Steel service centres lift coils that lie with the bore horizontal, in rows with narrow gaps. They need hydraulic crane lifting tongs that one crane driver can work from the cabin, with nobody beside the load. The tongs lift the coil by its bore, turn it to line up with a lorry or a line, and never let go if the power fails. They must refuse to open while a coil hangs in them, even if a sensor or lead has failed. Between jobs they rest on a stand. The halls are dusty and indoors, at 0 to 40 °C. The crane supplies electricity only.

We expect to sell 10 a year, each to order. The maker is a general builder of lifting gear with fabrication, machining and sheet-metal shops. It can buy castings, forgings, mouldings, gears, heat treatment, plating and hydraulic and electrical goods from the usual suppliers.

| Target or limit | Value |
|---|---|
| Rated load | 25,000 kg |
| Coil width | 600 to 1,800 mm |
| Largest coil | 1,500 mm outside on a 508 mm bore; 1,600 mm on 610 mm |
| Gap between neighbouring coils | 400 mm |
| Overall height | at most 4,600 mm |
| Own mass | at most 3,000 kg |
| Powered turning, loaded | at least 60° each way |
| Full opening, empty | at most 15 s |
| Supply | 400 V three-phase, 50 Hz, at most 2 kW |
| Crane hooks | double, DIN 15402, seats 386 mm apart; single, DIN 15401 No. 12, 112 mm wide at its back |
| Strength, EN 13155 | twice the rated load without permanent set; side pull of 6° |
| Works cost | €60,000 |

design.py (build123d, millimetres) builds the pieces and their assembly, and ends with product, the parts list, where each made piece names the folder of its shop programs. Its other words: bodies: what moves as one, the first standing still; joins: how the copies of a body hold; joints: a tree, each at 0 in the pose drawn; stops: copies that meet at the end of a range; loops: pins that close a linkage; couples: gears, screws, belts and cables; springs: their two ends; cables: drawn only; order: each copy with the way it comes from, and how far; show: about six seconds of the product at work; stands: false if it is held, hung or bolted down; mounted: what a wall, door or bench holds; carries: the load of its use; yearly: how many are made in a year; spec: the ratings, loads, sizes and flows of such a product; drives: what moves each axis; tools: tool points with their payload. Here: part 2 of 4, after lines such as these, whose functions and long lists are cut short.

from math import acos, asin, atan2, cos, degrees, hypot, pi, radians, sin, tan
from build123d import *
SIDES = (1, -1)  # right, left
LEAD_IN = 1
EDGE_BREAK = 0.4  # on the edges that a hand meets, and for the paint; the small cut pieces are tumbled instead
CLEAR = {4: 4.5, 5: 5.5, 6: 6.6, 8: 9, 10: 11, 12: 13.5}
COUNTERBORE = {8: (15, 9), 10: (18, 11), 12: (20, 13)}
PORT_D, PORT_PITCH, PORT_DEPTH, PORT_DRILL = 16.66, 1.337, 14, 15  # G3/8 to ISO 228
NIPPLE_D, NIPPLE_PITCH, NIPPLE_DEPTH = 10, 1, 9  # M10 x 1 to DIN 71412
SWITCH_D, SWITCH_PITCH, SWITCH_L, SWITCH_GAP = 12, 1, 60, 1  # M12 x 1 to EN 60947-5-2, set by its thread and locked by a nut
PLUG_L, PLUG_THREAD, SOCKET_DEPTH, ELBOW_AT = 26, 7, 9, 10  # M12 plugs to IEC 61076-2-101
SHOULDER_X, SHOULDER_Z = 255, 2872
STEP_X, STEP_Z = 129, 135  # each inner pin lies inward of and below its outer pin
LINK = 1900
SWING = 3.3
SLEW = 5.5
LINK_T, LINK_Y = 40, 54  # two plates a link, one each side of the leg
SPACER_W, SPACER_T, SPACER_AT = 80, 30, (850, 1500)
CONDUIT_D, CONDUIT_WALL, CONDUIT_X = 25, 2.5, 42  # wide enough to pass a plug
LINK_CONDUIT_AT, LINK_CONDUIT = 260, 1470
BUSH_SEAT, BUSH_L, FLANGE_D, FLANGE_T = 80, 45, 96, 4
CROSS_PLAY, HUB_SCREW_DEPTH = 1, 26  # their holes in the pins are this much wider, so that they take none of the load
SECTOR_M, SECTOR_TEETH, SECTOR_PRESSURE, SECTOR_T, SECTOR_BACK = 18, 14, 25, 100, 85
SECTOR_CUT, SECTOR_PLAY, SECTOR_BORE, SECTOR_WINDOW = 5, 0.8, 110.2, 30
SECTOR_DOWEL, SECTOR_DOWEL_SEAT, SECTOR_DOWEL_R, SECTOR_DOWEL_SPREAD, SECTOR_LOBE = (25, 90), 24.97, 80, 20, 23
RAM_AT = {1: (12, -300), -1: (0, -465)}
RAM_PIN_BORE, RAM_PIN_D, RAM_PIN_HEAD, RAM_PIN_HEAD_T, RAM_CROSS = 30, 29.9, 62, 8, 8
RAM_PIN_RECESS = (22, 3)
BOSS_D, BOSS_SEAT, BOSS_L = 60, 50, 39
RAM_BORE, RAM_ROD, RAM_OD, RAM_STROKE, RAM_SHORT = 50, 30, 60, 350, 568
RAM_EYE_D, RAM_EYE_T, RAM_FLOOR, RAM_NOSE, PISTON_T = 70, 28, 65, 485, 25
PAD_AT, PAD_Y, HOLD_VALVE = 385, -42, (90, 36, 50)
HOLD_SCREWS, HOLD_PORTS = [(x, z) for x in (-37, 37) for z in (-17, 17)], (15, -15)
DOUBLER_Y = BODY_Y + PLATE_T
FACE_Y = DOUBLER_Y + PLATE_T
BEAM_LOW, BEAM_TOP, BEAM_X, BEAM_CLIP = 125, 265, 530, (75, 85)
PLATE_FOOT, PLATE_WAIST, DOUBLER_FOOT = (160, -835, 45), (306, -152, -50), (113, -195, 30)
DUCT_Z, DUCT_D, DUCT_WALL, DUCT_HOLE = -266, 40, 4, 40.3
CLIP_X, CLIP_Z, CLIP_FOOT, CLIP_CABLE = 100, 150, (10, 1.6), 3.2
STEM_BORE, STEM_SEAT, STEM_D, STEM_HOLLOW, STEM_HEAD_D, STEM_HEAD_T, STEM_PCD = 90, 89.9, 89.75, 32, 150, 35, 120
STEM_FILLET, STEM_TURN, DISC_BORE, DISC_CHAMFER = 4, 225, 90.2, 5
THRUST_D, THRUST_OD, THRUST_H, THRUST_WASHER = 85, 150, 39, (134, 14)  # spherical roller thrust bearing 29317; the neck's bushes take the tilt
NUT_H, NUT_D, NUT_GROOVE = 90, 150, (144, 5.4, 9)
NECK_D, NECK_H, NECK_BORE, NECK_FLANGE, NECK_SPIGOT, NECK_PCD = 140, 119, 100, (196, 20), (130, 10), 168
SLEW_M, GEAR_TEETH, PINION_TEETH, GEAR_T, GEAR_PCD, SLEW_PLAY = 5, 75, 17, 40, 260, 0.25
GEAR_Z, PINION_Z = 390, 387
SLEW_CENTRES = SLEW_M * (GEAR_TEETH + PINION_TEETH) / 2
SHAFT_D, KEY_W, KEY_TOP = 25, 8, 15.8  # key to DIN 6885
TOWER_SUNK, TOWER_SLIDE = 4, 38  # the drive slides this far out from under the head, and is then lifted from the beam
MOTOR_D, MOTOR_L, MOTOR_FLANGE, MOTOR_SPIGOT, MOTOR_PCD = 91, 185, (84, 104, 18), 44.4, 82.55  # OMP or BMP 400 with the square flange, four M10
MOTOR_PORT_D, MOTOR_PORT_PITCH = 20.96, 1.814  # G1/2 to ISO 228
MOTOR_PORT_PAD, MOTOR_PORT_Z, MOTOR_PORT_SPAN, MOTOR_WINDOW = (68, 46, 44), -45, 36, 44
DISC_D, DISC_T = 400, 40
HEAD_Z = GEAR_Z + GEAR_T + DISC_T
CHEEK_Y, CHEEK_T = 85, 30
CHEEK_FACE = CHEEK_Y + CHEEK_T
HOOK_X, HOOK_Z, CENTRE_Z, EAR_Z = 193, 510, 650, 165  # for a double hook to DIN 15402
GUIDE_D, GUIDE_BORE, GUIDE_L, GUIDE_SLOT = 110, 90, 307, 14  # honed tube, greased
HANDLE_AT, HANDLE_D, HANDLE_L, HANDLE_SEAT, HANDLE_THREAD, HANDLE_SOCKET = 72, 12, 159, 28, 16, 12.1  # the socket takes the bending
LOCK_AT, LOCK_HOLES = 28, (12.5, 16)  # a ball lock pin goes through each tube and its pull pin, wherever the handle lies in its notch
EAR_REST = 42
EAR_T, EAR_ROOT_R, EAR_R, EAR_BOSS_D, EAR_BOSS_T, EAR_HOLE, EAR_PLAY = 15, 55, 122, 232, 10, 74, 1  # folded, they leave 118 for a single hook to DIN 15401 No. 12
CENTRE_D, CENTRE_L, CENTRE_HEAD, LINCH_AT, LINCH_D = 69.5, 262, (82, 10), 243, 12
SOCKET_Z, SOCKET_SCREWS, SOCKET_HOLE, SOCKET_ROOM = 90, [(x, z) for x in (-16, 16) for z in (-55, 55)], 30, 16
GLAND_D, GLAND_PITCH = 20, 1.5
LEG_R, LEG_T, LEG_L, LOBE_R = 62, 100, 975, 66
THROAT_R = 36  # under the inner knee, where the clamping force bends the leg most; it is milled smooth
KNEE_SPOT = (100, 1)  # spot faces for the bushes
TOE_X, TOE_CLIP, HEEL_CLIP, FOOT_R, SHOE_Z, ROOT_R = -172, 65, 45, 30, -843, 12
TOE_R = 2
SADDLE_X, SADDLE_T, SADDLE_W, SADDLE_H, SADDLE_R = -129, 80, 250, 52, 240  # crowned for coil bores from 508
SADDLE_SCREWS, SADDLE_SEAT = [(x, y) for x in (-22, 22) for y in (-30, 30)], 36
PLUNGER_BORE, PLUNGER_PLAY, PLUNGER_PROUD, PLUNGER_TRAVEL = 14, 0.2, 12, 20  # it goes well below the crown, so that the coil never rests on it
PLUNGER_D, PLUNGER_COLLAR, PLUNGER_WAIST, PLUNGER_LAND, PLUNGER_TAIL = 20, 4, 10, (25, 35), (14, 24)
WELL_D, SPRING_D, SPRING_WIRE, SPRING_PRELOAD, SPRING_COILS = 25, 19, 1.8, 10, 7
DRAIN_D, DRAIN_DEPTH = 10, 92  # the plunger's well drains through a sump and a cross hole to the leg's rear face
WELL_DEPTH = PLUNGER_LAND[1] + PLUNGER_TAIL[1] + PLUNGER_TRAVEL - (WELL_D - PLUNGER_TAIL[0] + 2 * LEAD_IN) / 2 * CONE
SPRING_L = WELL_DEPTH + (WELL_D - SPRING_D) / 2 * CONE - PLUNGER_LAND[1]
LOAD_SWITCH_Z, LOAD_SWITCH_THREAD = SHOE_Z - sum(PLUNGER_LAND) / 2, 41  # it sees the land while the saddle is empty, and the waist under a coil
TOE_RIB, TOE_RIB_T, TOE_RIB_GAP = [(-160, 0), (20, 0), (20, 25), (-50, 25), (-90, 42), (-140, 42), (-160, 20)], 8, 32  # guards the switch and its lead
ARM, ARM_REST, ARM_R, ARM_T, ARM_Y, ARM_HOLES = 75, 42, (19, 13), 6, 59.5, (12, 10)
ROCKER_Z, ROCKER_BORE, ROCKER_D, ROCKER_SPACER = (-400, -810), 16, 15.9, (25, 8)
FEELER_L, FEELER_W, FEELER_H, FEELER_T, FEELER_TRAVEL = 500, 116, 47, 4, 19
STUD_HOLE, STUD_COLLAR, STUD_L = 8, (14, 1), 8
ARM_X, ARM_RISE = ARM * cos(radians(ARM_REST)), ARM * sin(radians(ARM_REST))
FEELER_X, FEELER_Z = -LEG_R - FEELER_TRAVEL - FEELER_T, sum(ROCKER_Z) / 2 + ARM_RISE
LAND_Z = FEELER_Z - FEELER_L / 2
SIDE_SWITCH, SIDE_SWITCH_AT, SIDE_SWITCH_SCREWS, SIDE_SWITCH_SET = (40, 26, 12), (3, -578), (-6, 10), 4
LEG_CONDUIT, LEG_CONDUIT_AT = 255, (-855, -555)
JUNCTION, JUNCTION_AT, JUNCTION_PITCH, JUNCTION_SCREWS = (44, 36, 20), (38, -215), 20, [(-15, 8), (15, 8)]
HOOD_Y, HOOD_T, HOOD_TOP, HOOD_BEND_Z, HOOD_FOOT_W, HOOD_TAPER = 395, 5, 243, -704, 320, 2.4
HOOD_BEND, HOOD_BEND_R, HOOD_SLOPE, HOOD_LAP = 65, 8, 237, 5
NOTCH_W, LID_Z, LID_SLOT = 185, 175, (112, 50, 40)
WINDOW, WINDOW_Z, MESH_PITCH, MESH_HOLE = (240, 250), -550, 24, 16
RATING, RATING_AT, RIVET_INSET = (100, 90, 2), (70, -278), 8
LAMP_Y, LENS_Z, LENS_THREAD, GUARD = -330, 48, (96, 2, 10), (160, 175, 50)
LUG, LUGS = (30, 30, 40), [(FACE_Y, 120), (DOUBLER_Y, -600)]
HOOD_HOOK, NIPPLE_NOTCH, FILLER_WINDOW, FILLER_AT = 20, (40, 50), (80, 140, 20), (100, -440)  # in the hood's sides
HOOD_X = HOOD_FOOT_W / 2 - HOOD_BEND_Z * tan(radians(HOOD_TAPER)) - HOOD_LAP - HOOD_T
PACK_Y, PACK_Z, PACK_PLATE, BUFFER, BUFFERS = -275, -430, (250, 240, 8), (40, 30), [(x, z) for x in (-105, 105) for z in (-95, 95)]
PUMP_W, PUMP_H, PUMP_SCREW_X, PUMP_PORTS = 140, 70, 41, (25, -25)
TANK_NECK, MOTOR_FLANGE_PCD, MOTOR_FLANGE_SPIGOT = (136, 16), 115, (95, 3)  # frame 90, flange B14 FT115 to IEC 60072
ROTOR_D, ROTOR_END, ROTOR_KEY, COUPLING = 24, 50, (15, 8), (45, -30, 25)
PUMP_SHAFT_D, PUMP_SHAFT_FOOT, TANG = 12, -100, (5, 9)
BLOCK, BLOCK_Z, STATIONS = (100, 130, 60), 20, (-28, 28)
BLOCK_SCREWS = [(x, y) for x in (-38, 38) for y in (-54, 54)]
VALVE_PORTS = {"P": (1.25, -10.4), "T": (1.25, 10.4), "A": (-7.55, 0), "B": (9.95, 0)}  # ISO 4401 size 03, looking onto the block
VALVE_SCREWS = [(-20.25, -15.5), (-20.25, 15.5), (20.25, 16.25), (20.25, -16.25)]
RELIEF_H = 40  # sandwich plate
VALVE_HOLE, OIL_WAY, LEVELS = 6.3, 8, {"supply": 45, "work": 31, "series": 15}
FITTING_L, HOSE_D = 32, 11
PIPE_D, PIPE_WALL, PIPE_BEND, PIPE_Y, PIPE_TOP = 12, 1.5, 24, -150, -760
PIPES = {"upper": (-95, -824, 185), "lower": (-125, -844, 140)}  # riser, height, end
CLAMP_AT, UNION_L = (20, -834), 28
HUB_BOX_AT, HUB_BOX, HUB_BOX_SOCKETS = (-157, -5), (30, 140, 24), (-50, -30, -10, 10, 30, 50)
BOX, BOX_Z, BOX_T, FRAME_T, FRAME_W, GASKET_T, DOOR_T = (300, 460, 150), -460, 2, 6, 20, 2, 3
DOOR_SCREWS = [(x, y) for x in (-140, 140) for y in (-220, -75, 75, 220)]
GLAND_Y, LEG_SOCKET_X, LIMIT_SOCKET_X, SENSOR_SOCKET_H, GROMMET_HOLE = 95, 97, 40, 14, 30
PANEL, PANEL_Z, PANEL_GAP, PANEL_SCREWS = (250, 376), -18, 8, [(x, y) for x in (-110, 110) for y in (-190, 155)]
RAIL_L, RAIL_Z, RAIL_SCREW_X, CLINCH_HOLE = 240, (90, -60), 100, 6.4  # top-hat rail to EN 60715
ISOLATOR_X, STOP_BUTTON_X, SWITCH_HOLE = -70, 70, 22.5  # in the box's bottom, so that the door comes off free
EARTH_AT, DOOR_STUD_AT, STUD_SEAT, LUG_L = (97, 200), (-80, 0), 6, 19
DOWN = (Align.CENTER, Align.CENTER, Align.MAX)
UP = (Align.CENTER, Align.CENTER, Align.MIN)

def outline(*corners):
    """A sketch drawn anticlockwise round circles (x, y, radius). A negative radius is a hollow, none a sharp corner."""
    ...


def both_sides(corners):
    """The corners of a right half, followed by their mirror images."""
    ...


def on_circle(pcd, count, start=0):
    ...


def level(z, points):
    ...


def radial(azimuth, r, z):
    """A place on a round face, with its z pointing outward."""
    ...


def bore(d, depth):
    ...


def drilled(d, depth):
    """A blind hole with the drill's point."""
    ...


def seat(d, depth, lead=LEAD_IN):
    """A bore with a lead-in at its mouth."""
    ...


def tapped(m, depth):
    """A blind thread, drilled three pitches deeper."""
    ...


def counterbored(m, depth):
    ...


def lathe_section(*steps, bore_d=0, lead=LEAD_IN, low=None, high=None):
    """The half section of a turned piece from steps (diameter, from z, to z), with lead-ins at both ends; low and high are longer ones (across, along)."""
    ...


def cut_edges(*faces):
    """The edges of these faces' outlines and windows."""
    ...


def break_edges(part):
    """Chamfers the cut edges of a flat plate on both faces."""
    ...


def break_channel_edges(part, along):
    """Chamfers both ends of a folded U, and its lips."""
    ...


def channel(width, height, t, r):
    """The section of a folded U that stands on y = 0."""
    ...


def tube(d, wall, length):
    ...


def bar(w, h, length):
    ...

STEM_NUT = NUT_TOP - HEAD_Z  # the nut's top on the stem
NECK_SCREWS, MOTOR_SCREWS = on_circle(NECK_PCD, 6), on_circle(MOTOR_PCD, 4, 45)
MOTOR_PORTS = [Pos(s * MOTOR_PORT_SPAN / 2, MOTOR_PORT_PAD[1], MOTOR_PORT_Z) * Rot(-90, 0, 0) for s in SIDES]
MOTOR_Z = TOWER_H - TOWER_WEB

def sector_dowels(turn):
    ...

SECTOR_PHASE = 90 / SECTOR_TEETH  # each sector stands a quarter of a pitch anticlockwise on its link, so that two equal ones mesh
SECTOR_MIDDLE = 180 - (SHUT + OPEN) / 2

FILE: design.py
def make_link_spacer():
    return bar(SPACER_W, SPACER_T, 2 * LINK_Y)


def make_link_conduit():
    return tube(CONDUIT_D, CONDUIT_WALL, LINK_CONDUIT)


def milled_teeth(module, teeth, backlash, phase, angle):
    """Involute teeth with full round roots, which an end mill passes; the first is centred phase degrees from +X."""
    step, pitch_r = 2 * pi / teeth, module * teeth / 2
    base, root, tip = pitch_r * cos(radians(angle)), pitch_r - 1.25 * module, pitch_r + module
    involute = lambda r: tan(acos(base / r)) - acos(base / r)
    half = lambda r: (pi * module / 2 - backlash) / (2 * pitch_r) + involute(pitch_r) - involute(r)
    at = lambda r, a: (r * cos(a), r * sin(a))
    radii = [base * hypot(1, tan(acos(base / tip)) * k / 6) for k in range(7)]
    with BuildLine() as tooth:
        for way in SIDES:
            for k in (0, 2, 4):
                ThreePointArc(*[at(r, way * half(r)) for r in radii[k:k + 3]])
        ThreePointArc(at(tip, -half(tip)), at(tip, 0), at(tip, half(tip)))
        ThreePointArc(at(base, half(base)), at(root, step / 2), at(base, step - half(base)))
    edges = tooth.edges()
    return Face(Wire([edge.rotate(Axis.Z, phase + 360 * k / teeth) for k in range(teeth) for edge in edges]))


def make_sector():
    """It sits on the hub, and is timed and driven by two dowels from each link plate. The hub's screw goes in through the window."""
    root = SECTOR_M * (SECTOR_TEETH / 2 - 1.25)
    first, last = ([(r * cos(a), r * sin(a)) for r in (root, 4 * root)] for a in (radians(SECTOR_MIDDLE - s * SECTOR_CUT * 180 / SECTOR_TEETH) for s in SIDES))
    lobes = [(*at, SECTOR_LOBE) for at in reversed(sector_dowels(0))]
    with BuildPart() as part:
        with BuildSketch():
            add(milled_teeth(SECTOR_M, SECTOR_TEETH, SECTOR_PLAY, SECTOR_MIDDLE, SECTOR_PRESSURE))
            add(outline(*first, *reversed(last), *lobes, (0, 0, SECTOR_BACK)), mode=Mode.INTERSECT)
        extrude(amount=SECTOR_T)
        with Locations((0, 0, SECTOR_T)):
            bore(SECTOR_BORE, SECTOR_T)
            with Locations(*sector_dowels(0)):
                bore(SECTOR_DOWEL_SEAT, SECTOR_T)
        with Locations(Pos(0, 0, SECTOR_T), Rot(180, 0, 0)):
            seat(SECTOR_BORE, LEAD_IN)
        with Locations(radial(0, SECTOR_BACK, SECTOR_T / 2)):
            bore(SECTOR_WINDOW, SECTOR_BACK / 2)
    return part.part


RAM_PIN_L = 2 * (LINK_Y + LINK_T)
RAM_PIN_CROSS = -RAM_PIN_L + LINK_T + BOSS_L / 2


def make_cylinder_pin():
    with BuildPart() as part:
        revolve(lathe_section((RAM_PIN_D, -RAM_PIN_L, 0), (RAM_PIN_HEAD, 0, RAM_PIN_HEAD_T)), Axis.Z)
        with Locations((0, 0, RAM_PIN_HEAD_T)):
            bore(*RAM_PIN_RECESS)
            tapped(10, 17)  # for the puller
        with Locations(Plane((0, 0, RAM_PIN_CROSS), z_dir=(1, 0, 0))):
            Hole((RAM_CROSS + CROSS_PLAY) / 2)
    return part.part


# Legs

KNEES = [(0, 0), (-STEP_X, -STEP_Z)]
LEG_TAPS = [*[(SIDE_SWITCH_AT[0] + x, SIDE_SWITCH_AT[1]) for x in SIDE_SWITCH_SCREWS], *[(JUNCTION_AT[0] + x, JUNCTION_AT[1] + y) for x, y in JUNCTION_SCREWS]]


def clipped(x, way, clip):
    """The two blends of a clipped corner of the sole, from the side at x inward along way."""
    short = FOOT_R * tan(radians(22.5))
    return [(x + way * FOOT_R, clip + short - LEG_L, FOOT_R), (x + way * (clip + short), FOOT_R - LEG_L, FOOT_R)]


def leg(side, throat_r=THROAT_R):
    """Seen from the front; z = 0 is the rear face, which carries the switches."""
    step_x = SADDLE_X + SADDLE_T / 2 + 2
    corners = [*reversed(clipped(LEG_R, -1, HEEL_CLIP)), (0, 0, LEG_R), (*KNEES[1], LOBE_R),
               (-LEG_R - throat_r, -STEP_Z - LOBE_R - throat_r, -throat_r), (-LEG_R - ROOT_R, LAND_Z + ROOT_R, -ROOT_R),
               (step_x + TOE_R, LAND_Z - TOE_R, TOE_R), (step_x, SHOE_Z), (TOE_X + TOE_R, SHOE_Z - TOE_R, TOE_R), *clipped(TOE_X, 1, TOE_CLIP)]
    with BuildPart() as part:
        extrude(outline(*corners), LEG_T)
        break_edges(part)
        for x, y in KNEES:
            with Locations(Pos(x, y, LEG_T), Pos(x, y, 0) * Rot(180, 0, 0)):
                bore(*KNEE_SPOT)
                with Locations((0, 0, -KNEE_SPOT[1])):
                    seat(BUSH_SEAT, LEG_T)
        with Locations(*[(0, y, LEG_T) for y in ROCKER_Z]):
            bore(ROCKER_BORE, LEG_T)
        with Locations(Pos(SADDLE_X, SHOE_Z, LEG_T / 2) * Rot(-90, 0, 0)):
            drilled(WELL_D, WELL_DEPTH)
            drilled(DRAIN_D, DRAIN_DEPTH)
            with Locations(*SADDLE_SCREWS):
                tapped(10, 18)
        with Locations(Pos(SADDLE_X, LOAD_SWITCH_Z) * Rot(180, 0, 0)):
            bore(SWITCH_D, LOAD_SWITCH_THREAD)
            bore(SWITCH_D - SWITCH_PITCH, LEG_T / 2)
        with Locations(Pos(SADDLE_X, SHOE_Z - DRAIN_DEPTH) * Rot(180, 0, 0)):
            drilled(DRAIN_D, (LEG_T + DRAIN_D) / 2 + 2)
        with Locations(*[Pos(x, y) * Rot(180, 0, 0) for x, y in LEG_TAPS]):
            tapped(4, 12)
        if side < 0:
            mirror(about=Plane.YZ, mode=Mode.REPLACE)
    return part.part


def make_right_leg():
    return leg(1)


def make_left_leg():
    return leg(-1)


def make_saddle():
    with BuildPart() as part:
        with BuildSketch(Plane.YZ):
            Rectangle(SADDLE_W, SADDLE_H, align=(Align.CENTER, Align.MIN))
            with Locations((0, SADDLE_H - SADDLE_R)):
                Circle(SADDLE_R, mode=Mode.INTERSECT)
        extrude(amount=SADDLE_T / 2, both=True)
        with Locations((0, 0, SADDLE_H)):
            bore(PLUNGER_BORE, SADDLE_H)
            with Locations(*SADDLE_SCREWS):
                bore(CLEAR[10], SADDLE_H)
                bore(COUNTERBORE[10][0], SADDLE_H - SADDLE_SEAT)
    return part.part


def make_plunger():
    """Of ferritic steel, which the load switch sees at its full range."""
    top, foot = PLUNGER_LAND
    with BuildPart() as part:
        revolve(lathe_section((PLUNGER_TAIL[0], -foot - PLUNGER_TAIL[1], -foot), (PLUNGER_D, -foot, -top), (PLUNGER_WAIST, -top, -PLUNGER_COLLAR),
                              (PLUNGER_D, -PLUNGER_COLLAR, 0), (PLUNGER_BORE - PLUNGER_PLAY, 0, SADDLE_H + PLUNGER_PROUD)), Axis.Z)
    return part.part


def make_toe_rib():
    with BuildPart() as part:
        extrude(outline(*TOE_RIB), TOE_RIB_T)
    return part.part


def make_plunger_spring():
    return tube(SPRING_D, SPRING_WIRE, SPRING_L)


FEELER_STUDS = [(s * (ROCKER_Z[0] - ROCKER_Z[1]) / 2, -ARM_X - FEELER_X) for s in SIDES]


def make_feeler():
    """The coil's face lifts it on its arms until it lies on the leg."""
    with BuildPart() as part:
        extrude(Plane.YZ * channel(FEELER_W, FEELER_H, FEELER_T, FEELER_T), FEELER_L / 2, both=True)
        break_channel_edges(part, Axis.X)
        with Locations(*[Plane((x, 0, z), z_dir=(0, 1, 0)) for x, z in FEELER_STUDS]):
            Hole(STUD_HOLE / 2)
    return part.part


def make_feeler_stud():
    with BuildPart() as part:
        revolve(lathe_section((STUD_HOLE - 0.2, -FEELER_T + 0.5, 0), (STUD_COLLAR[0], 0, STUD_COLLAR[1]),
                              (ARM_HOLES[1] - 0.3, STUD_COLLAR[1], STUD_L), lead=0.5), Axis.Z)
    return part.part


def make_swing_arm():
    with BuildPart() as part:
        extrude(outline((0, 0, ARM_R[0]), (ARM, 0, ARM_R[1])), ARM_T)
        for x, d in zip((0, ARM), ARM_HOLES):
            with Locations(Pos(x, 0) * Rot(180, 0, 0)):
                bore(d, ARM_T)
                Cone(d / 2, d / 2 + 0.5, 0.5, align=DOWN, mode=Mode.SUBTRACT)
    return part.part


ROCKER_END = ARM_Y + ARM_T - 0.4


def make_rocker_shaft():
    spigot = ARM_HOLES[0] - 0.05
    with BuildPart() as part:
        revolve(lathe_section((spigot, -ROCKER_END, -ARM_Y), (ROCKER_D, -ARM_Y, ARM_Y), (spigot, ARM_Y, ROCKER_END), lead=0.5), Axis.Z)
        with Locations(Pos(0, 0, ROCKER_END), Pos(0, 0, -ROCKER_END) * Rot(180, 0, 0)):
            tapped(6, 13)
    return part.part


def make_rocker_spacer():
    with BuildPart() as part:
        revolve(lathe_section((ROCKER_SPACER[0], 0, ROCKER_SPACER[1]), bore_d=ROCKER_BORE + 0.5, lead=0.5), Axis.Z)
    return part.part


def make_leg_conduit():
    return tube(CONDUIT_D, CONDUIT_WALL, LEG_CONDUIT)


# Hood

RIVETS = [(RATING_AT[0] + a * (RATING[0] / 2 - RIVET_INSET), RATING_AT[1] + b * (RATING[1] / 2 - RIVET_INSET)) for a in SIDES for b in SIDES]


def hood_face(low):
    """The hood's front in the flat, down to y = low."""
    top = HOOD_FOOT_W / 2 + (HOOD_TOP - HOOD_BEND_Z) * tan(radians(HOOD_TAPER))
    foot = [(HOOD_FOOT_W / 2, y) for y in sorted({low, HOOD_BEND_Z})]
    with BuildSketch() as face:
        add(outline(*both_sides([*foot, (top - 5, HOOD_TOP - 5, 5), (NOTCH_W / 2 + 5, HOOD_TOP - 5, 5), (NOTCH_W / 2 - 5, LID_Z + 5, -5)])))
        with Locations((0, WINDOW_Z)):
            RectangleRounded(*WINDOW, 3, mode=Mode.SUBTRACT)
        with Locations(*RIVETS):
            Circle(2.1, mode=Mode.SUBTRACT)
    return face.sketch


def make_hood_front():
    bend = Axis((0, HOOD_BEND_Z, -HOOD_BEND_R), (1, 0, 0))
    with BuildPart() as part:
        extrude(hood_face(HOOD_BEND_Z), HOOD_T)
        edge = part.faces().sort_by(Axis.Y)[0]
        revolve(edge, bend, HOOD_BEND)
        extrude(edge.rotate(bend, HOOD_BEND), HOOD_SLOPE)
        flats, bends = (part.faces().filter_by(kind).sort_by(SortBy.AREA) for kind in (GeomType.PLANE, GeomType.CYLINDER))
        rim = cut_edges(*flats[-4:], *bends[-2:])
        chamfer([e for e in rim if rim.count(e) == 1], EDGE_BREAK)
    return part.part


def make_hood_side():
    """x runs back from the hood's front, y up the slanting wall. It hangs on the upper bolt by a hooked slot, and lets a grease gun and an oil can in."""
    lean, slope, r = cos(radians(HOOD_TAPER)), radians(HOOD_BEND), HOOD_BEND_R
    bend_y = HOOD_BEND_Z / lean + 0.6
    toe = (r - r * cos(slope) + HOOD_SLOPE * sin(slope), bend_y - r * sin(slope) - HOOD_SLOPE * cos(slope))
    plate_x, doubler_x, step_y = HOOD_Y - DOUBLER_Y - 2, HOOD_Y - FACE_Y - 2, DOUBLER_FOOT[1] - DOUBLER_FOOT[2]
    upper, lower = ((HOOD_Y - y - LUG[2] + 15, z) for y, z in LUGS)
    with BuildPart() as part:
        with BuildSketch():
            add(outline((r, bend_y, r), toe, (plate_x, toe[1]), (plate_x, step_y), (doubler_x, step_y), (doubler_x, LID_Z + 10), (0, LID_Z + 10)))
            with Locations(upper):
                with Locations((0, -HOOD_HOOK / 2)):
                    SlotCenterToCenter(HOOD_HOOK, CLEAR[10], rotation=90, mode=Mode.SUBTRACT)
                with Locations((0, -HOOD_HOOK)):
                    Rectangle(LUG[2], CLEAR[10], align=(Align.MIN, Align.CENTER), mode=Mode.SUBTRACT)
            with Locations(lower):
                Circle(CLEAR[10] / 2, mode=Mode.SUBTRACT)
            with Locations((doubler_x, -STEP_Z)):
                RectangleRounded(2 * NIPPLE_NOTCH[0], NIPPLE_NOTCH[1], 10, mode=Mode.SUBTRACT)
            with Locations(FILLER_AT):
                RectangleRounded(*FILLER_WINDOW, mode=Mode.SUBTRACT)
        extrude(amount=HOOD_T)
        break_edges(part)
    return part.part


def make_hood_lid():
    half = HOOD_X + (LID_Z - HOOD_T) * tan(radians(HOOD_TAPER))
    depth = HOOD_Y - FACE_Y - 2
    with BuildPart() as part:
        with BuildSketch():
            Rectangle(2 * half, depth, align=(Align.CENTER, Align.MIN))
            with Locations((0, HOOD_Y + LAMP_Y)):
                Circle(10.25, mode=Mode.SUBTRACT)
            with Locations((LID_SLOT[0], depth)):  # the slewing hoses leave here
                RectangleRounded(LID_SLOT[1], 2 * LID_SLOT[2], 10, mode=Mode.SUBTRACT)
        extrude(amount=HOOD_T)
        break_edges(part)
    return part.part


def make_lamp_guard():
    with BuildPart() as part:
        extrude(Plane.XZ * channel(GUARD[0], GUARD[1], HOOD_T, HOOD_BEND_R), GUARD[2] / 2, both=True)
    return part.part


def make_rating_plate():
    with BuildPart() as part:
        with BuildSketch():
            RectangleRounded(*RATING[:2], 3)
            with GridLocations(RATING[0] - 2 * RIVET_INSET, RATING[1] - 2 * RIVET_INSET, 2, 2):
                Circle(2.1, mode=Mode.SUBTRACT)
        extrude(amount=RATING[2])
    return part.part


# Hydraulics


def flat_plate(size, t, holes, r=5):
    with BuildPart() as part:
        with BuildSketch():
            RectangleRounded(*size, r) if r else Rectangle(*size)
            for d, spots in holes:
                with Locations(*spots):
                    Circle(d / 2, mode=Mode.SUBTRACT)
        extrude(amount=t)
    return part.part


def make_pack_plate():
    return flat_plate(PACK_PLATE[:2], PACK_PLATE[2], [(CLEAR[8], BUFFERS), (CLEAR[10], [(s * PUMP_SCREW_X, 0) for s in SIDES])], 12)


# The two valves lie in series: pump, slewing valve, tong valve, tank.
VALVE_HOLES = [(x, station + y, LEVELS[kind]) for station, kinds in zip(STATIONS, (("supply", "series"), ("series", "supply")))
               for (x, y), kind in zip(VALVE_PORTS.values(), (*kinds, "work", "work"))]
BLOCK_PORTS = {  # mouth, the way out, the way's diameter and depth
    "P": ((VALVE_PORTS["P"][0], -BLOCK[1] / 2, LEVELS["supply"]), (0, -1, 0), OIL_WAY, 28),
    "T": ((VALVE_PORTS["T"][0], BLOCK[1] / 2, LEVELS["supply"]), (0, 1, 0), OIL_WAY, 28),
    "series": ((VALVE_PORTS["T"][0], BLOCK[1] / 2, LEVELS["series"]), (0, 1, 0), PORT_DRILL, 86),
    **{name + str(k + 1): ((s * BLOCK[0] / 2, y, LEVELS["work"]), (s, 0, 0), OIL_WAY, 43) for k, y in enumerate(STATIONS) for name, s in zip("BA", SIDES)},
}


def make_valve_block():
    with BuildPart() as part:
        Box(*BLOCK, align=UP)
        for x, y, z in VALVE_HOLES:
            with Locations((x, y, BLOCK[2])):
                drilled(VALVE_HOLE, BLOCK[2] - z)
        with Locations(*[(x, station + y, BLOCK[2]) for station in STATIONS for x, y in VALVE_SCREWS]):
            tapped(5, 11)
        with Locations(*level(BLOCK[2], BLOCK_SCREWS)):
            counterbored(8, BLOCK[2])
        for mouth, way, d, depth in BLOCK_PORTS.values():
            with Locations(Plane(mouth, z_dir=way)):
                bore(PORT_D, PORT_DEPTH)
                drilled(PORT_DRILL, PORT_DEPTH + 3)
                drilled(d, depth)
    return part.part


def oil_pipe(riser, height, end):
    drop, run = PIPE_TOP - height, end - riser
    with BuildPart() as part:
        with BuildLine():
            FilletPolyline((0, 0, 0), (0, 0, -drop), (run, 0, -drop), radius=PIPE_BEND)
        with BuildSketch():
            Circle(PIPE_D / 2)
            Circle(PIPE_D / 2 - PIPE_WALL, mode=Mode.SUBTRACT)
        sweep()
    return part.part


def make_upper_pipe():
    return oil_pipe(*PIPES["upper"])


def make_lower_pipe():
    return oil_pipe(*PIPES["lower"])


# Control box

DUCT_IN_BOX = (0, DUCT_Z - BOX_Z)
SENSOR_SOCKETS = [(s * x, GLAND_Y) for x in (LIMIT_SOCKET_X, LEG_SOCKET_X) for s in SIDES]
BOX_GLANDS = [(GLAND_D + 0.5, [(0, GLAND_Y)]), (12.3, SENSOR_SOCKETS)]
RAIL_SCREWS = [(s * RAIL_SCREW_X, y) for y in RAIL_Z for s in SIDES]


def make_box_shell():
    with BuildPart() as part:
        extrude(Plane.XZ * channel(BOX[0], BOX[2], BOX_T, BOX_T), BOX[1] / 2, both=True)
        break_channel_edges(part, Axis.Y)
        with Locations(*level(BOX_T, PANEL_SCREWS)):
            bore(CLEAR[8], BOX_T)
        with Locations((*DUCT_IN_BOX, BOX_T)):
            bore(GROMMET_HOLE, BOX_T)
        with Locations((*EARTH_AT, BOX_T)):
            bore(CLEAR[6], BOX_T)
    return part.part


def box_end(holes):
    half = BOX[0] / 2 - BOX_T - 0.2
    with BuildPart() as part:
        extrude(outline(*both_sides([(half - BOX_T, 2 * BOX_T + 0.2, BOX_T), (half, BOX[2])])), BOX_T)
        break_edges(part)
        for d, spots in holes:
            with Locations(*level(BOX_T, spots)):
                bore(d, BOX_T)
    return part.part


def make_box_top():
    return box_end(BOX_GLANDS)


def make_box_bottom():
    return box_end([(SWITCH_HOLE, [(x, GLAND_Y) for x in (ISOLATOR_X, STOP_BUTTON_X)])])


def door_rim(t, hole):
    with BuildPart() as part:
        add(flat_plate(BOX[:2], t, [(hole, DOOR_SCREWS)], 2))
        with BuildSketch():
            RectangleRounded(BOX[0] - 2 * FRAME_W, BOX[1] - 2 * FRAME_W, 4)
        extrude(amount=t, mode=Mode.SUBTRACT)
    return part.part


def make_box_frame():
    with BuildPart() as part:
        add(door_rim(FRAME_T, 6))
        break_edges(part)
    return part.part


def make_box_gasket():
    return door_rim(GASKET_T, CLEAR[6])


def make_box_door():
    with BuildPart() as part:
        add(flat_plate(BOX[:2], DOOR_T, [(CLEAR[6], DOOR_SCREWS), (STUD_SEAT, [DOOR_STUD_AT])], 2))
        break_edges(part)
    return part.part


def make_panel():
    return flat_plate(PANEL, BOX_T, [(d, [(x, y - PANEL_Z) for x, y in spots]) for d, spots in ((CLEAR[8], PANEL_SCREWS), (CLINCH_HOLE, RAIL_SCREWS))])


# Bought parts


def hexagon(across, height, z=0):
    with BuildSketch(Plane.XY.offset(z)) as sketch:
        RegularPolygon(across / 2, 6, major_radius=False)
    extrude(sketch.sketch, height)


def rounds(*steps, bore_d=0, flats=None):
    """A stack of cylinders (diameter, from z, to z), with a hexagon (across, height, from z) if it has one."""
    with BuildPart() as part:
        for d, z0, z1 in steps:
            with Locations((0, 0, z0)):
                Cylinder(d / 2, z1 - z0, align=UP)
        if flats:
            hexagon(*flats)
        if bore_d:
            Hole(bore_d / 2)
    return part.part


def make_cap_screw(m, length):
    head, key = {4: (7, 3), 5: (8.5, 4), 6: (10, 5), 8: (13, 6), 10: (16, 8), 12: (18, 10), 16: (24, 14)}[m]
    with BuildPart() as part:
        revolve(lathe_section((m, -length, 0), (head, 0, m), lead=0.1 * m), Axis.Z)
        with BuildSketch(Plane.XY.offset(m)):
            RegularPolygon(key / 2, 6, major_radius=False)
        extrude(amount=-0.55 * m, mode=Mode.SUBTRACT)
    return part.part


def make_countersunk_screw(m, length):
    head, key = {10: (22.4, 6)}[m]
    with BuildPart() as part:
        Cylinder(m / 2, length, align=DOWN)
        Cone(m / 2, head / 2, (head - m) / 2, align=DOWN)
        with BuildSketch():
            RegularPolygon(key / 2, 6, major_radius=False)
        extrude(amount=-0.4 * m, mode=Mode.SUBTRACT)
    return part.part


def make_hexagon_bolt(m, length):
    across, height = {6: (10, 4), 8: (13, 5.3), 10: (16, 6.4), 12: (18, 7.5)}[m]
    return rounds((m, -length, 0), flats=(across, height))


def make_nut(m, across, height):
    return rounds(bore_d=m, flats=(across, height))


def make_washer(bore_d, d, t):
    return rounds((d, 0, t), bore_d=bore_d)


def make_spring_pin(d, length):
    with BuildPart() as part:
        revolve(lathe_section((d, -length / 2, length / 2), bore_d=0.62 * d, lead=d / 16), Axis.Z)
    return part.part


def make_dowel(d, length):
    with BuildPart() as part:
        revolve(lathe_section((d, 0, length), lead=d / 10), Axis.Z)
    return part.part


def make_ball_lock_pin(grip):
    return rounds((LINCH_D - 0.06, -grip - 12, 0), (22, 0, 30))


def make_rivet():
    with BuildPart() as part:
        Cylinder(2, HOOD_T + RATING[2], align=DOWN)
        with Locations(Pos(), Pos(0, 0, -HOOD_T - RATING[2]) * Rot(180, 0, 0)):
            Cone(3.5, 1.5, 2.2, align=UP)
    return part.part


def make_grease_nipple():
    return rounds((NIPPLE_D, -5.5, 0), (4.6, 3, 6.5), (6.5, 6.5, 10.5), bore_d=2, flats=(11, 3))


def make_angled_nipple():
    with BuildPart() as part:
        add(rounds((NIPPLE_D, -5.5, 0), flats=(11, 16)))
        with Locations(radial(0, 0, 10.5)):
            add(rounds((4.6, 0, 10), (6.5, 10, 14)))
    return part.part


def make_o_ring():
    with BuildPart() as part:
        Torus(NUT_GROOVE[0] / 2 + 2, 2)
    return part.part


def make_v_ring():
    """As sold: the neck stretches it, and the gear presses its lip down to z = 0."""
    r = NECK_D / 2 - 1.5
    with BuildPart() as part:
        with BuildSketch(Plane.XZ):
            Polygon((r, -16), (r + 9, -16), (r + 9, -9), (r + 5, -7), (r + 13, 2), (r + 9, 2), (r, -6), align=None)
        revolve(axis=Axis.Z)
    return part.part


def make_shaft_washer():
    return rounds((THRUST_WASHER[0], 0, THRUST_WASHER[1]), (105, THRUST_WASHER[1], 25), bore_d=THRUST_D)


def make_housing_washer():
    """With the rollers in their cage under it."""
    return rounds((THRUST_OD - 10, THRUST_WASHER[1], 20), (THRUST_OD, 20, THRUST_H), bore_d=111)


def make_slewing_motor():
    square, corners, thick = MOTOR_FLANGE
    with BuildPart() as part:
        with BuildSketch():
            Rectangle(square, square)
            Circle(corners / 2, mode=Mode.INTERSECT)
        extrude(amount=-thick)
        add(rounds((MOTOR_D, -MOTOR_L, -100), (square - 4, -100, -thick), (MOTOR_SPIGOT, 0, 3)))
        with Locations((0, 0, MOTOR_PORT_Z)):
            Box(*MOTOR_PORT_PAD, align=(Align.CENTER, Align.MIN, Align.CENTER))
        with Locations((0, 0, 3)):
            bore(SHAFT_D + 7.1, 43)
        with Locations(*MOTOR_SCREWS):
            bore(10, 16)
        with Locations(*MOTOR_PORTS):
            bore(MOTOR_PORT_D, PORT_DEPTH)
    return part.part


SHAFT_SHOULDER = PINION_Z - BEAM_TOP + TOWER_SUNK - MOTOR_Z
SHAFT_END = SHAFT_SHOULDER + GEAR_T - 1


def make_slewing_motor_shaft():
    with BuildPart() as part:
        revolve(lathe_section((SHAFT_D + 7, -40, SHAFT_SHOULDER), (SHAFT_D - 0.04, SHAFT_SHOULDER, SHAFT_END)), Axis.Z)
        with Locations((0, 0, SHAFT_SHOULDER + 4)):
            Box(KEY_TOP - 0.3, KEY_W - 0.04, 32, align=(Align.MIN, Align.CENTER, Align.MIN))
        with Locations((0, 0, SHAFT_END)):
            bore(8, 20)
    return part.part


def along_x(d, x0, x1, y=0, mode=Mode.ADD):
    with Locations(((x0 + x1) / 2, y, 0)):
        Cylinder(d / 2, abs(x1 - x0), rotation=(0, 90, 0), mode=mode)


def make_cylinder_barrel():
    with BuildPart() as part:
        Cylinder(RAM_EYE_D / 2, RAM_EYE_T)
        along_x(RAM_EYE_T - 2, 20, 45)
        along_x(RAM_OD, 45, RAM_NOSE)
        along_x(10, 70, PAD_AT, -RAM_OD / 2 - 4)
        with Locations((PAD_AT, PAD_Y, 0)):
            Box(HOLD_VALVE[0], 28, HOLD_VALVE[2], align=(Align.CENTER, Align.MIN, Align.CENTER))
        along_x(RAM_BORE, RAM_FLOOR, RAM_FLOOR + PISTON_T + RAM_STROKE, mode=Mode.SUBTRACT)
        along_x(RAM_ROD + 0.1, RAM_FLOOR, RAM_NOSE, mode=Mode.SUBTRACT)
        Hole(RAM_PIN_BORE / 2)
        with Locations(*[Pos(PAD_AT + x, PAD_Y, z) * Rot(90, 0, 0) for x, z in HOLD_SCREWS]):
            bore(6, 12)
    return part.part


def make_cylinder_rod():
    with BuildPart() as part:
        Cylinder(RAM_EYE_D / 2, RAM_EYE_T)
        along_x(RAM_EYE_T - 2, -45, -20)
        along_x(RAM_ROD, RAM_FLOOR - RAM_SHORT, -45)
        along_x(RAM_BORE - 0.1, RAM_FLOOR - RAM_SHORT, RAM_FLOOR - RAM_SHORT + PISTON_T)
        Hole(RAM_PIN_BORE / 2)
    return part.part


def make_holding_valve():
    length, height, width = HOLD_VALVE
    with BuildPart() as part:
        Box(length, width, height, align=UP)
        with Locations(*level(height, HOLD_SCREWS)):
            bore(CLEAR[6], height)
        with Locations(*[(x, 0, height) for x in HOLD_PORTS]):
            bore(PORT_D, PORT_DEPTH)
    return part.part


def make_hose_fitting():
    return rounds((PORT_D, -11, 0), (17, 8, FITTING_L), bore_d=6, flats=(22, 8))


def make_motor_fitting():
    return rounds((MOTOR_PORT_D, -11, 0), (17, 10, FITTING_L), bore_d=6, flats=(27, 10))


def make_port_plug():
    return rounds((PORT_D, -11, 0), flats=(22, 8))


def make_pipe_union():
    with BuildPart() as part:
        add(rounds((17, 6, UNION_L), bore_d=6, flats=(19, 18, -12)))
        bore(PIPE_D, 12)
    return part.part

def make_clamp_half():
    with BuildPart() as part:
        Box(30, 38, -PIPE_Y - DOUBLER_Y - 0.3, align=UP)
        with Locations(*[(0, s * 10, -PIPE_Y - DOUBLER_Y) for s in SIDES]):
            Cylinder(PIPE_D / 2, 30, rotation=(0, 90, 0), mode=Mode.SUBTRACT)
        Hole(CLEAR[6] / 2)
    return part.part


PUMP_BACK = -PACK_Y - DOUBLER_Y - BUFFER[1] - PACK_PLATE[2]
PUMP_MOTOR_SCREWS = on_circle(MOTOR_FLANGE_PCD, 4, 45)
TANK_SCREWS = [Rot(0, 0, turn) * Pos(TANK_NECK[0] / 2, 0, -TANK_NECK[1] / 2) * Rot(0, 90, 0) for turn in (0, 90, 180, 270)]


def make_pump_block():
    """With relief valve and return filter; the gear pump and its strainer hang in the tank."""
    with BuildPart() as part:
        with Locations((0, PUMP_BACK, 0)):
            Box(PUMP_W, PUMP_BACK + PUMP_W / 2, PUMP_H, align=(Align.CENTER, Align.MAX, Align.CENTER))
        with Locations((0, 0, -PUMP_H / 2)):
            Box(54, 60, 90, align=DOWN)
            Cylinder(TANK_NECK[0] / 2, TANK_NECK[1], align=DOWN)
            with Locations(*TANK_SCREWS):
                bore(6, 12)
        with Locations(*level(PUMP_H / 2, PUMP_MOTOR_SCREWS)):
            bore(CLEAR[8], PUMP_H + TANK_NECK[1])
        add(rounds((16, -205, -110), (50, -230, -205)))
        with Locations((0, 0, PUMP_H / 2)):
            seat(MOTOR_FLANGE_SPIGOT[0] + 0.05, MOTOR_FLANGE_SPIGOT[1] + 1)
            bore(COUPLING[0] + 6, PUMP_H)
            bore(PUMP_SHAFT_D + 0.1, PUMP_H / 2 - PUMP_SHAFT_FOOT)
        with Locations((-25, -PUMP_W / 2, 0), (30, -PUMP_W / 2, 0)):
            Cylinder(15, 50, rotation=(90, 0, 0))
        with Locations(*[Pos(PUMP_W / 2, y, 0) * Rot(0, 90, 0) for y in PUMP_PORTS], Pos(-PUMP_W / 2, PUMP_PORTS[0], 0) * Rot(0, -90, 0)):
            bore(PORT_D, PORT_DEPTH)
        with Locations(*[Pos(s * PUMP_SCREW_X, PUMP_BACK, 0) * Rot(-90, 0, 0) for s in SIDES]):
            bore(10, 22)
    return part.part


def make_pump_motor():
    with BuildPart() as part:
        add(rounds((MOTOR_FLANGE_SPIGOT[0], -MOTOR_FLANGE_SPIGOT[1], 0), (PUMP_W, 0, 14), (150, 14, 200), (176, 200, 270)))
        with Locations((0, 0, 24)):
            with PolarLocations(80, 24):
                Box(14, 4, 176, align=UP)
        with Locations((-103, 0, 129)):
            Box(64, 90, 90)
        with Locations(*PUMP_MOTOR_SCREWS):
            Cylinder(4, 18, align=UP, mode=Mode.SUBTRACT)
        with Locations((0, 0, 251)):
            bore(ROTOR_D + 0.1, 251 + MOTOR_FLANGE_SPIGOT[1])
    return part.part


def make_pump_motor_shaft():
    with BuildPart() as part:
        revolve(lathe_section((ROTOR_D, -ROTOR_END, 250)), Axis.Z)
        with Locations((0, 0, 4 - ROTOR_END)):
            Box(*ROTOR_KEY, 40, align=(Align.MIN, Align.CENTER, Align.MIN))
    return part.part


def make_pump_coupling():
    """Keyed to the motor's shaft; its slot takes the pump's tang."""
    d, low, high = COUPLING
    depth = high - PUMP_H / 2 + ROTOR_END + 0.5
    with BuildPart() as part:
        revolve(lathe_section((d, low, high)), Axis.Z)
        with Locations((0, 0, high)):
            seat(ROTOR_D + 0.05, depth)
            Box(ROTOR_KEY[0] + 0.3, ROTOR_KEY[1] + 0.05, depth, align=(Align.MIN, Align.CENTER, Align.MAX), mode=Mode.SUBTRACT)
        with Locations((0, 0, low)):
            Box(PUMP_SHAFT_D, TANG[0] + 0.1, TANG[1] + 1, align=UP, mode=Mode.SUBTRACT)
    return part.part


def make_pump_shaft():
    with BuildPart() as part:
        add(rounds((PUMP_SHAFT_D, PUMP_SHAFT_FOOT, COUPLING[1])))
        with Locations((0, 0, COUPLING[1])):
            Box(PUMP_SHAFT_D - 2, *TANG, align=UP)
    return part.part


def make_oil_tank():
    with BuildPart() as part:
        add(rounds((TANK_NECK[0] + 4, -20, 0), (170, -215, -20)))
        with Locations((-105, -20, -62)):
            Box(56, 36, 36)
        with Locations((0, 0, -22)):
            bore(166, 191)
        bore(TANK_NECK[0], 22)
        with Locations(*TANK_SCREWS):
            Hole(CLEAR[6] / 2, 3)
        with Locations((-115, -20, -44)):
            bore(PORT_D, PORT_DEPTH)
        with Locations(Pos(0, -92, -110) * Rot(90, 0, 0)):
            Cylinder(16, 9, align=DOWN)
            bore(PORT_D, PORT_DEPTH)
    return part.part


def make_breather():
    return rounds((PORT_D, -11, 0), (36, 8, 34), flats=(22, 8))


def make_level_glass():
    return rounds((PORT_D, -9, 0), (18, 6, 9), flats=(22, 6))


def make_pressure_switch():
    return rounds((PORT_D, -11, 0), (26, 10, 42), flats=(24, 10))


def make_buffer():
    return rounds((8, -10, 0), (BUFFER[0], 0, BUFFER[1]), (8, BUFFER[1], BUFFER[1] + 23))


COIL_X, PLUG_TOP, VALVE_H = 68, 80, 42


def make_solenoid_valve():
    with BuildPart() as part:
        Box(68, 46, VALVE_H, align=UP)
        with Locations((0, 0, 24)):
            Cylinder(15, 210, rotation=(0, 90, 0))
        for s in SIDES:
            with Locations((s * COIL_X, 0, 24)):
                Cylinder(22, 56, rotation=(0, 90, 0))
                Box(28, 28, PLUG_TOP - 24, align=UP)
        with Locations(*level(VALVE_H, VALVE_SCREWS)):
            bore(CLEAR[5], VALVE_H)
        with Locations(*VALVE_PORTS.values()):
            Cylinder(VALVE_HOLE / 2, 8, align=UP, mode=Mode.SUBTRACT)
    return part.part


def make_relief_plate():
    with BuildPart() as part:
        Box(90, 46, RELIEF_H, align=UP)
        for s in SIDES:
            with Locations((s * 72, 0, RELIEF_H / 2)):
                Cylinder(12, 56, rotation=(0, 90, 0))
        with Locations(*VALVE_SCREWS):
            Hole(CLEAR[5] / 2)
        with Locations(*VALVE_PORTS.values()):
            Hole(VALVE_HOLE / 2)
    return part.part


def make_distributor():
    with BuildPart() as part:
        Box(*HUB_BOX[:2], HUB_BOX[2] - 8, align=UP)
        with Locations(*[(0, y) for y in HUB_BOX_SOCKETS]):
            Cylinder(7.5, HUB_BOX[2], align=UP)
        with Locations(*[(0, y, HUB_BOX[2]) for y in HUB_BOX_SOCKETS]):
            bore(SWITCH_D, SOCKET_DEPTH)
        with GridLocations(0, HUB_BOX[1] - 12, 1, 2):
            Hole(CLEAR[4] / 2)
    return part.part


def make_mesh():
    with BuildPart() as part:
        with BuildSketch():
            Rectangle(WINDOW[0] + 24, WINDOW[1] + 24)
            for count in (10, 9):
                with GridLocations(MESH_PITCH, MESH_PITCH, count, count):
                    RegularPolygon(MESH_HOLE / 2, 4, mode=Mode.SUBTRACT)
        extrude(amount=1.5)
    return part.part


def make_cable_plug():
    return rounds((SWITCH_D, -PLUG_THREAD, 0), (14.5, 0, 12), (11, 12, PLUG_L))


def switch_plug(angled):
    """Its nut goes over the switch's end, which lies at z = 0."""
    with BuildPart() as part:
        add(rounds((14.5, -PLUG_THREAD, 5), (12, 5, ELBOW_AT + 6 if angled else PLUG_L)))
        if angled:
            with Locations(radial(0, 0, ELBOW_AT)):
                Cylinder(5, PLUG_L, align=UP)
        bore(SWITCH_D, PLUG_THREAD)
    return part.part


def make_switch_plug():
    return switch_plug(False)


def make_angled_plug():
    return switch_plug(True)


JUNCTION_SOCKETS = [Pos(x, way * JUNCTION[1] / 2, JUNCTION[2] / 2) * Rot(-way * 90, 0, 0) for x, way in ((JUNCTION_PITCH / 2, -1), (-JUNCTION_PITCH / 2, -1), (0, 1))]


def make_leg_junction():
    with BuildPart() as part:
        Box(*JUNCTION, align=UP)
        with Locations(*JUNCTION_SOCKETS):
            bore(SWITCH_D, SOCKET_DEPTH)
        with Locations(*JUNCTION_SCREWS):
            Hole(CLEAR[4] / 2)
    return part.part


def make_sensor_socket():
    with BuildPart() as part:
        add(rounds((12, -10, 0), (15, 4, SENSOR_SOCKET_H), flats=(17, 4)))
        with Locations((0, 0, SENSOR_SOCKET_H)):
            bore(SWITCH_D, SOCKET_DEPTH)
    return part.part


def make_supply_gland():
    return rounds((GLAND_D, -10, 0), (24, 5, 28), bore_d=14, flats=(26, 5))


def make_stem_sleeve():
    return rounds((STEM_HOLLOW + 0.4, -15, 0), (STEM_HOLLOW + 8, 0, 3), bore_d=20)


def make_conduit_sleeve():
    inside = CONDUIT_D - 2 * CONDUIT_WALL
    return rounds((inside + 0.4, -8, 0), (CONDUIT_D - 1, 0, 2), bore_d=inside - 2)


def make_lamp_base():
    return rounds((20, -16, 0), (130, 0, 14), (112, 14, LENS_Z), (LENS_THREAD[0], LENS_Z, LENS_Z + LENS_THREAD[2]), bore_d=8)


def make_lamp_lens():
    with BuildPart() as part:
        Cylinder(52, 100, align=UP)
        fillet(part.edges().sort_by(Axis.Z)[-1], 25)
        Cylinder(LENS_THREAD[0] / 2, 70, align=UP, mode=Mode.SUBTRACT)
    return part.part


def make_supply_socket():
    with BuildPart() as part:
        Box(44, 124, 5, align=UP)
        Box(44, 94, 32, align=UP)
        with Locations((0, 0, 32)):
            Box(35, 80, 16, align=DOWN, mode=Mode.SUBTRACT)
        with Locations(*level(5, SOCKET_SCREWS)):
            bore(CLEAR[5], 5)
    return part.part


def make_side_switch():
    """Its slots set the gap to the feeler's flange."""
    with BuildPart() as part:
        with BuildSketch():
            Rectangle(*SIDE_SWITCH[:2])
            with Locations(*[(x, 0) for x in SIDE_SWITCH_SCREWS]):
                SlotCenterToCenter(SIDE_SWITCH_SET, CLEAR[4], mode=Mode.SUBTRACT)
        extrude(amount=SIDE_SWITCH[2])
    return part.part


LOAD_SWITCH_OUT, LIMIT_OUT = (SWITCH_L + SWITCH_GAP - wall / 2 for wall in (LEG_T - PLUNGER_D, NECK_D - STEM_D))


def make_barrel_switch(out):
    return rounds((SWITCH_D, out - SWITCH_L, out))


def make_cable_clip():
    with BuildPart() as part:
        with Locations((CLIP_FOOT[0] - 1, 0, 0)):
            Box(16, 10, CLIP_FOOT[1], align=UP)
        with Locations((0, 0, CLIP_CABLE)):
            Cylinder(CLIP_CABLE, 10, rotation=(90, 0, 0))
            Cylinder(2, 10, rotation=(90, 0, 0), mode=Mode.SUBTRACT)
        with Locations((CLIP_FOOT[0], 0)):
            Hole(CLEAR[5] / 2)
    return part.part


def make_earth_lug():
    with BuildPart() as part:
        Cylinder(6, 1, align=UP)
        Box(5, LUG_L, 1, align=(Align.CENTER, Align.MAX, Align.MIN))
        with Locations((0, -LUG_L, 0)):
            Box(5, 10, 4, align=(Align.CENTER, Align.MIN, Align.MIN))
        Hole(3.2)
    return part.part


def make_rail():
    with BuildPart() as part:
        with BuildSketch(Plane.YZ):
            Polygon(*both_sides([(13.5, 0), (13.5, 6.5), (17.5, 6.5), (17.5, 7.5), (12.5, 7.5), (12.5, 1)]), align=None)
        extrude(amount=RAIL_L / 2, both=True)
        with GridLocations(2 * RAIL_SCREW_X, 0, 2, 1):
            Hole(CLEAR[5] / 2)
    return part.part


def make_switchgear(width, height, depth):
    """Its foot clips round the rail's lips."""
    with BuildPart() as part:
        with Locations((0, 0, 4)):
            Box(width, height, depth * 0.7, align=UP)
            Box(width, 45, depth, align=UP)
        with Locations((0, 0, 7.5)):
            Box(width, 35, 1, align=DOWN, mode=Mode.SUBTRACT)
            Box(width, 33.8, 4, align=DOWN, mode=Mode.SUBTRACT)
    return part.part


def make_switch_block():
    with BuildPart() as part:
        Box(44, 44, 50, align=DOWN)
        bore(22, 14)
    return part.part


def make_isolator_handle():
    with BuildPart() as part:
        add(rounds((22, -BOX_T - 10, 0), (60, 0, 8)))
        Box(14, 56, 30, align=UP)
    return part.part


def make_stop_button():
    return rounds((22, -BOX_T - 10, 0), (30, 0, 18), (40, 18, 32))


def make_grommet():
    with BuildPart() as part:
        add(rounds((GROMMET_HOLE + 1, -2, 0), (GROMMET_HOLE, 0, BOX_T), (GROMMET_HOLE + 8, BOX_T, BOX_T + 3)))
        with GridLocations(14, 0, 2, 1):
            Hole(5)
    return part.part


# Where things stand


def front(x, y, z, turn=0):
    """The piece's z points to the viewer and its y up; turn is anticlockwise as seen from the front."""
    return Pos(x, y, z) * Rot(90, 0, 0) * Rot(0, 0, turn)


def rear(x, y, z, turn=0):
    return Pos(x, y, z) * Rot(0, 0, 180) * front(0, 0, 0, turn)


def facing(way, x, y, z, turn=0):
    """To the front if way is -1, else to the rear; either way the piece's x lies at turn, as seen from the front."""
    return front(x, y, z, turn) * Rot(0 if way < 0 else 180, 0, 0)


def spot(place, x=0, y=0, z=0):
    return list((place * Pos(x, y, z)).position)


def heading(place, x, y, z):
    return list((place * Pos(x, y, z)).position - place.position)


def ram_ends(angle):
    return {s: Pos(s * SHOULDER_X, 0, SHOULDER_Z) * Rot(0, -s * angle, 0) * Pos(RAM_AT[s][0], 0, RAM_AT[s][1]) for s in SIDES}


def ram_length(angle):
    ends = ram_ends(angle)
    return (ends[1].position - ends[-1].position).length


FLIP, ACROSS = Rot(0, 180, 0), Rot(0, 90, 0)
BODY = Pos(0, 0, SHOULDER_Z)
HEAD = BODY * Pos(0, 0, HEAD_Z) * Rot(0, 0, -SLEW)
OUTER = {s: BODY * Pos(s * SHOULDER_X, 0, 0) * Rot(0, -s * SWING, 0) for s in SIDES}
INNER = {s: Pos(-s * STEP_X, 0, -STEP_Z) * OUTER[s] for s in SIDES}
LINKS = [*OUTER.values(), *INNER.values()]
LEG = {s: Pos(*spot(OUTER[s], z=-LINK)) for s in SIDES}
RAM_END = ram_ends(SWING)
RAM_SLANT = degrees(atan2(RAM_END[1].position.Z - RAM_END[-1].position.Z, RAM_END[1].position.X - RAM_END[-1].position.X))
BARREL, ROD = (front(*spot(RAM_END[s]), RAM_SLANT) for s in (-1, 1))
HOLD = BARREL * Pos(PAD_AT, PAD_Y, 0) * Rot(90, 0, 0)
EARS = [HEAD * Rot(0, 0, turn) * front(HOOK_X, EAR_PLAY + EAR_T - CHEEK_Y, EAR_Z, EAR_REST) for turn in (0, 180)]
PULLS = {s: HEAD * front(s * HOOK_X, -CHEEK_FACE - HANDLE_AT, HOOK_Z, 90 - 90 * s) for s in SIDES}
CAPS = [HEAD * front(s * HOOK_X, -CHEEK_FACE - GUIDE_L, HOOK_Z) for s in SIDES]
LOCKS = {s: HEAD * Pos(s * HOOK_X, -CHEEK_FACE - LOCK_AT, HOOK_Z + GUIDE_D / 2) for s in SIDES}
GEAR = HEAD * Pos(0, 0, -DISC_T) * FLIP
STEM = HEAD * Rot(0, 0, STEM_TURN)
NUT = STEM * Pos(0, 0, STEM_NUT - NUT_H)
NECK = BODY * Pos(0, 0, BEAM_TOP)
TOWER = NECK * Pos(SLEW_CENTRES, 0, -TOWER_SUNK) * Rot(0, 0, 180)
MOTOR = TOWER * Pos(0, 0, MOTOR_Z)
SHAFT = MOTOR * Rot(0, 0, (180 - (180 - SLEW) * GEAR_TEETH) / PINION_TEETH)
HUB_TURNS = [turn + 90 - 90 * s for turn in (0, SECTOR_PHASE) for s in SIDES]  # each hub's screw points outward
HUBS = [link * front(0, 0, 0, turn) for link, turn in zip(LINKS, HUB_TURNS)]
SADDLE = {s: LEG[s] * Pos(s * SADDLE_X, 0, SHOE_Z) for s in SIDES}
FEELER = {s: LEG[s] * Pos(s * FEELER_X, 0, FEELER_Z) * Rot(0, s * 90, 0) for s in SIDES}
ROCKERS = [(s, LEG[s] * Pos(0, 0, z)) for s in SIDES for z in ROCKER_Z]
SIDE_SWITCHES = {s: LEG[s] * facing(1, s * SIDE_SWITCH_AT[0], LEG_T / 2, SIDE_SWITCH_AT[1], 90 - 90 * s) for s in SIDES}
LOAD_SWITCHES = {s: LEG[s] * facing(1, s * SADDLE_X, LEG_T / 2, LOAD_SWITCH_Z, 90 - 90 * s) for s in SIDES}
JUNCTIONS = {s: LEG[s] * rear(s * JUNCTION_AT[0], LEG_T / 2, JUNCTION_AT[1]) for s in SIDES}
WALL = {s: BODY * Pos(s * HOOD_X, 0, 0) * Rot(0, s * HOOD_TAPER, 0) for s in SIDES}
HOOD = BODY * front(0, -HOOD_Y, 0)
LAMP = BODY * Pos(0, LAMP_Y, LID_Z)
PACK = BODY * Pos(0, PACK_Y, PACK_Z)
TANK = PACK * Pos(0, 0, -PUMP_H / 2)
BUFFER_PLACES = [BODY * front(x, -DOUBLER_Y, PACK_Z + z) for x, z in BUFFERS]
VALVE_BLOCK = BODY * front(0, -FACE_Y, BLOCK_Z, 180)
VALVES = [VALVE_BLOCK * Pos(0, y, BLOCK[2] + lift) for y, lift in zip(STATIONS, (RELIEF_H, 0))]  # slewing, tong
PORTS = {
    **{name: VALVE_BLOCK * Location(Plane(mouth, z_dir=way)) for name, (mouth, way, _, _) in BLOCK_PORTS.items() if name != "series"},
    **{name: PACK * Pos(PUMP_W / 2, y, 0) * ACROSS for name, y in zip(("tank", "pump"), PUMP_PORTS)},
    **{name: HOLD * Pos(x, 0, HOLD_VALVE[1]) for name, x in zip(("open", "shut"), HOLD_PORTS)},
}
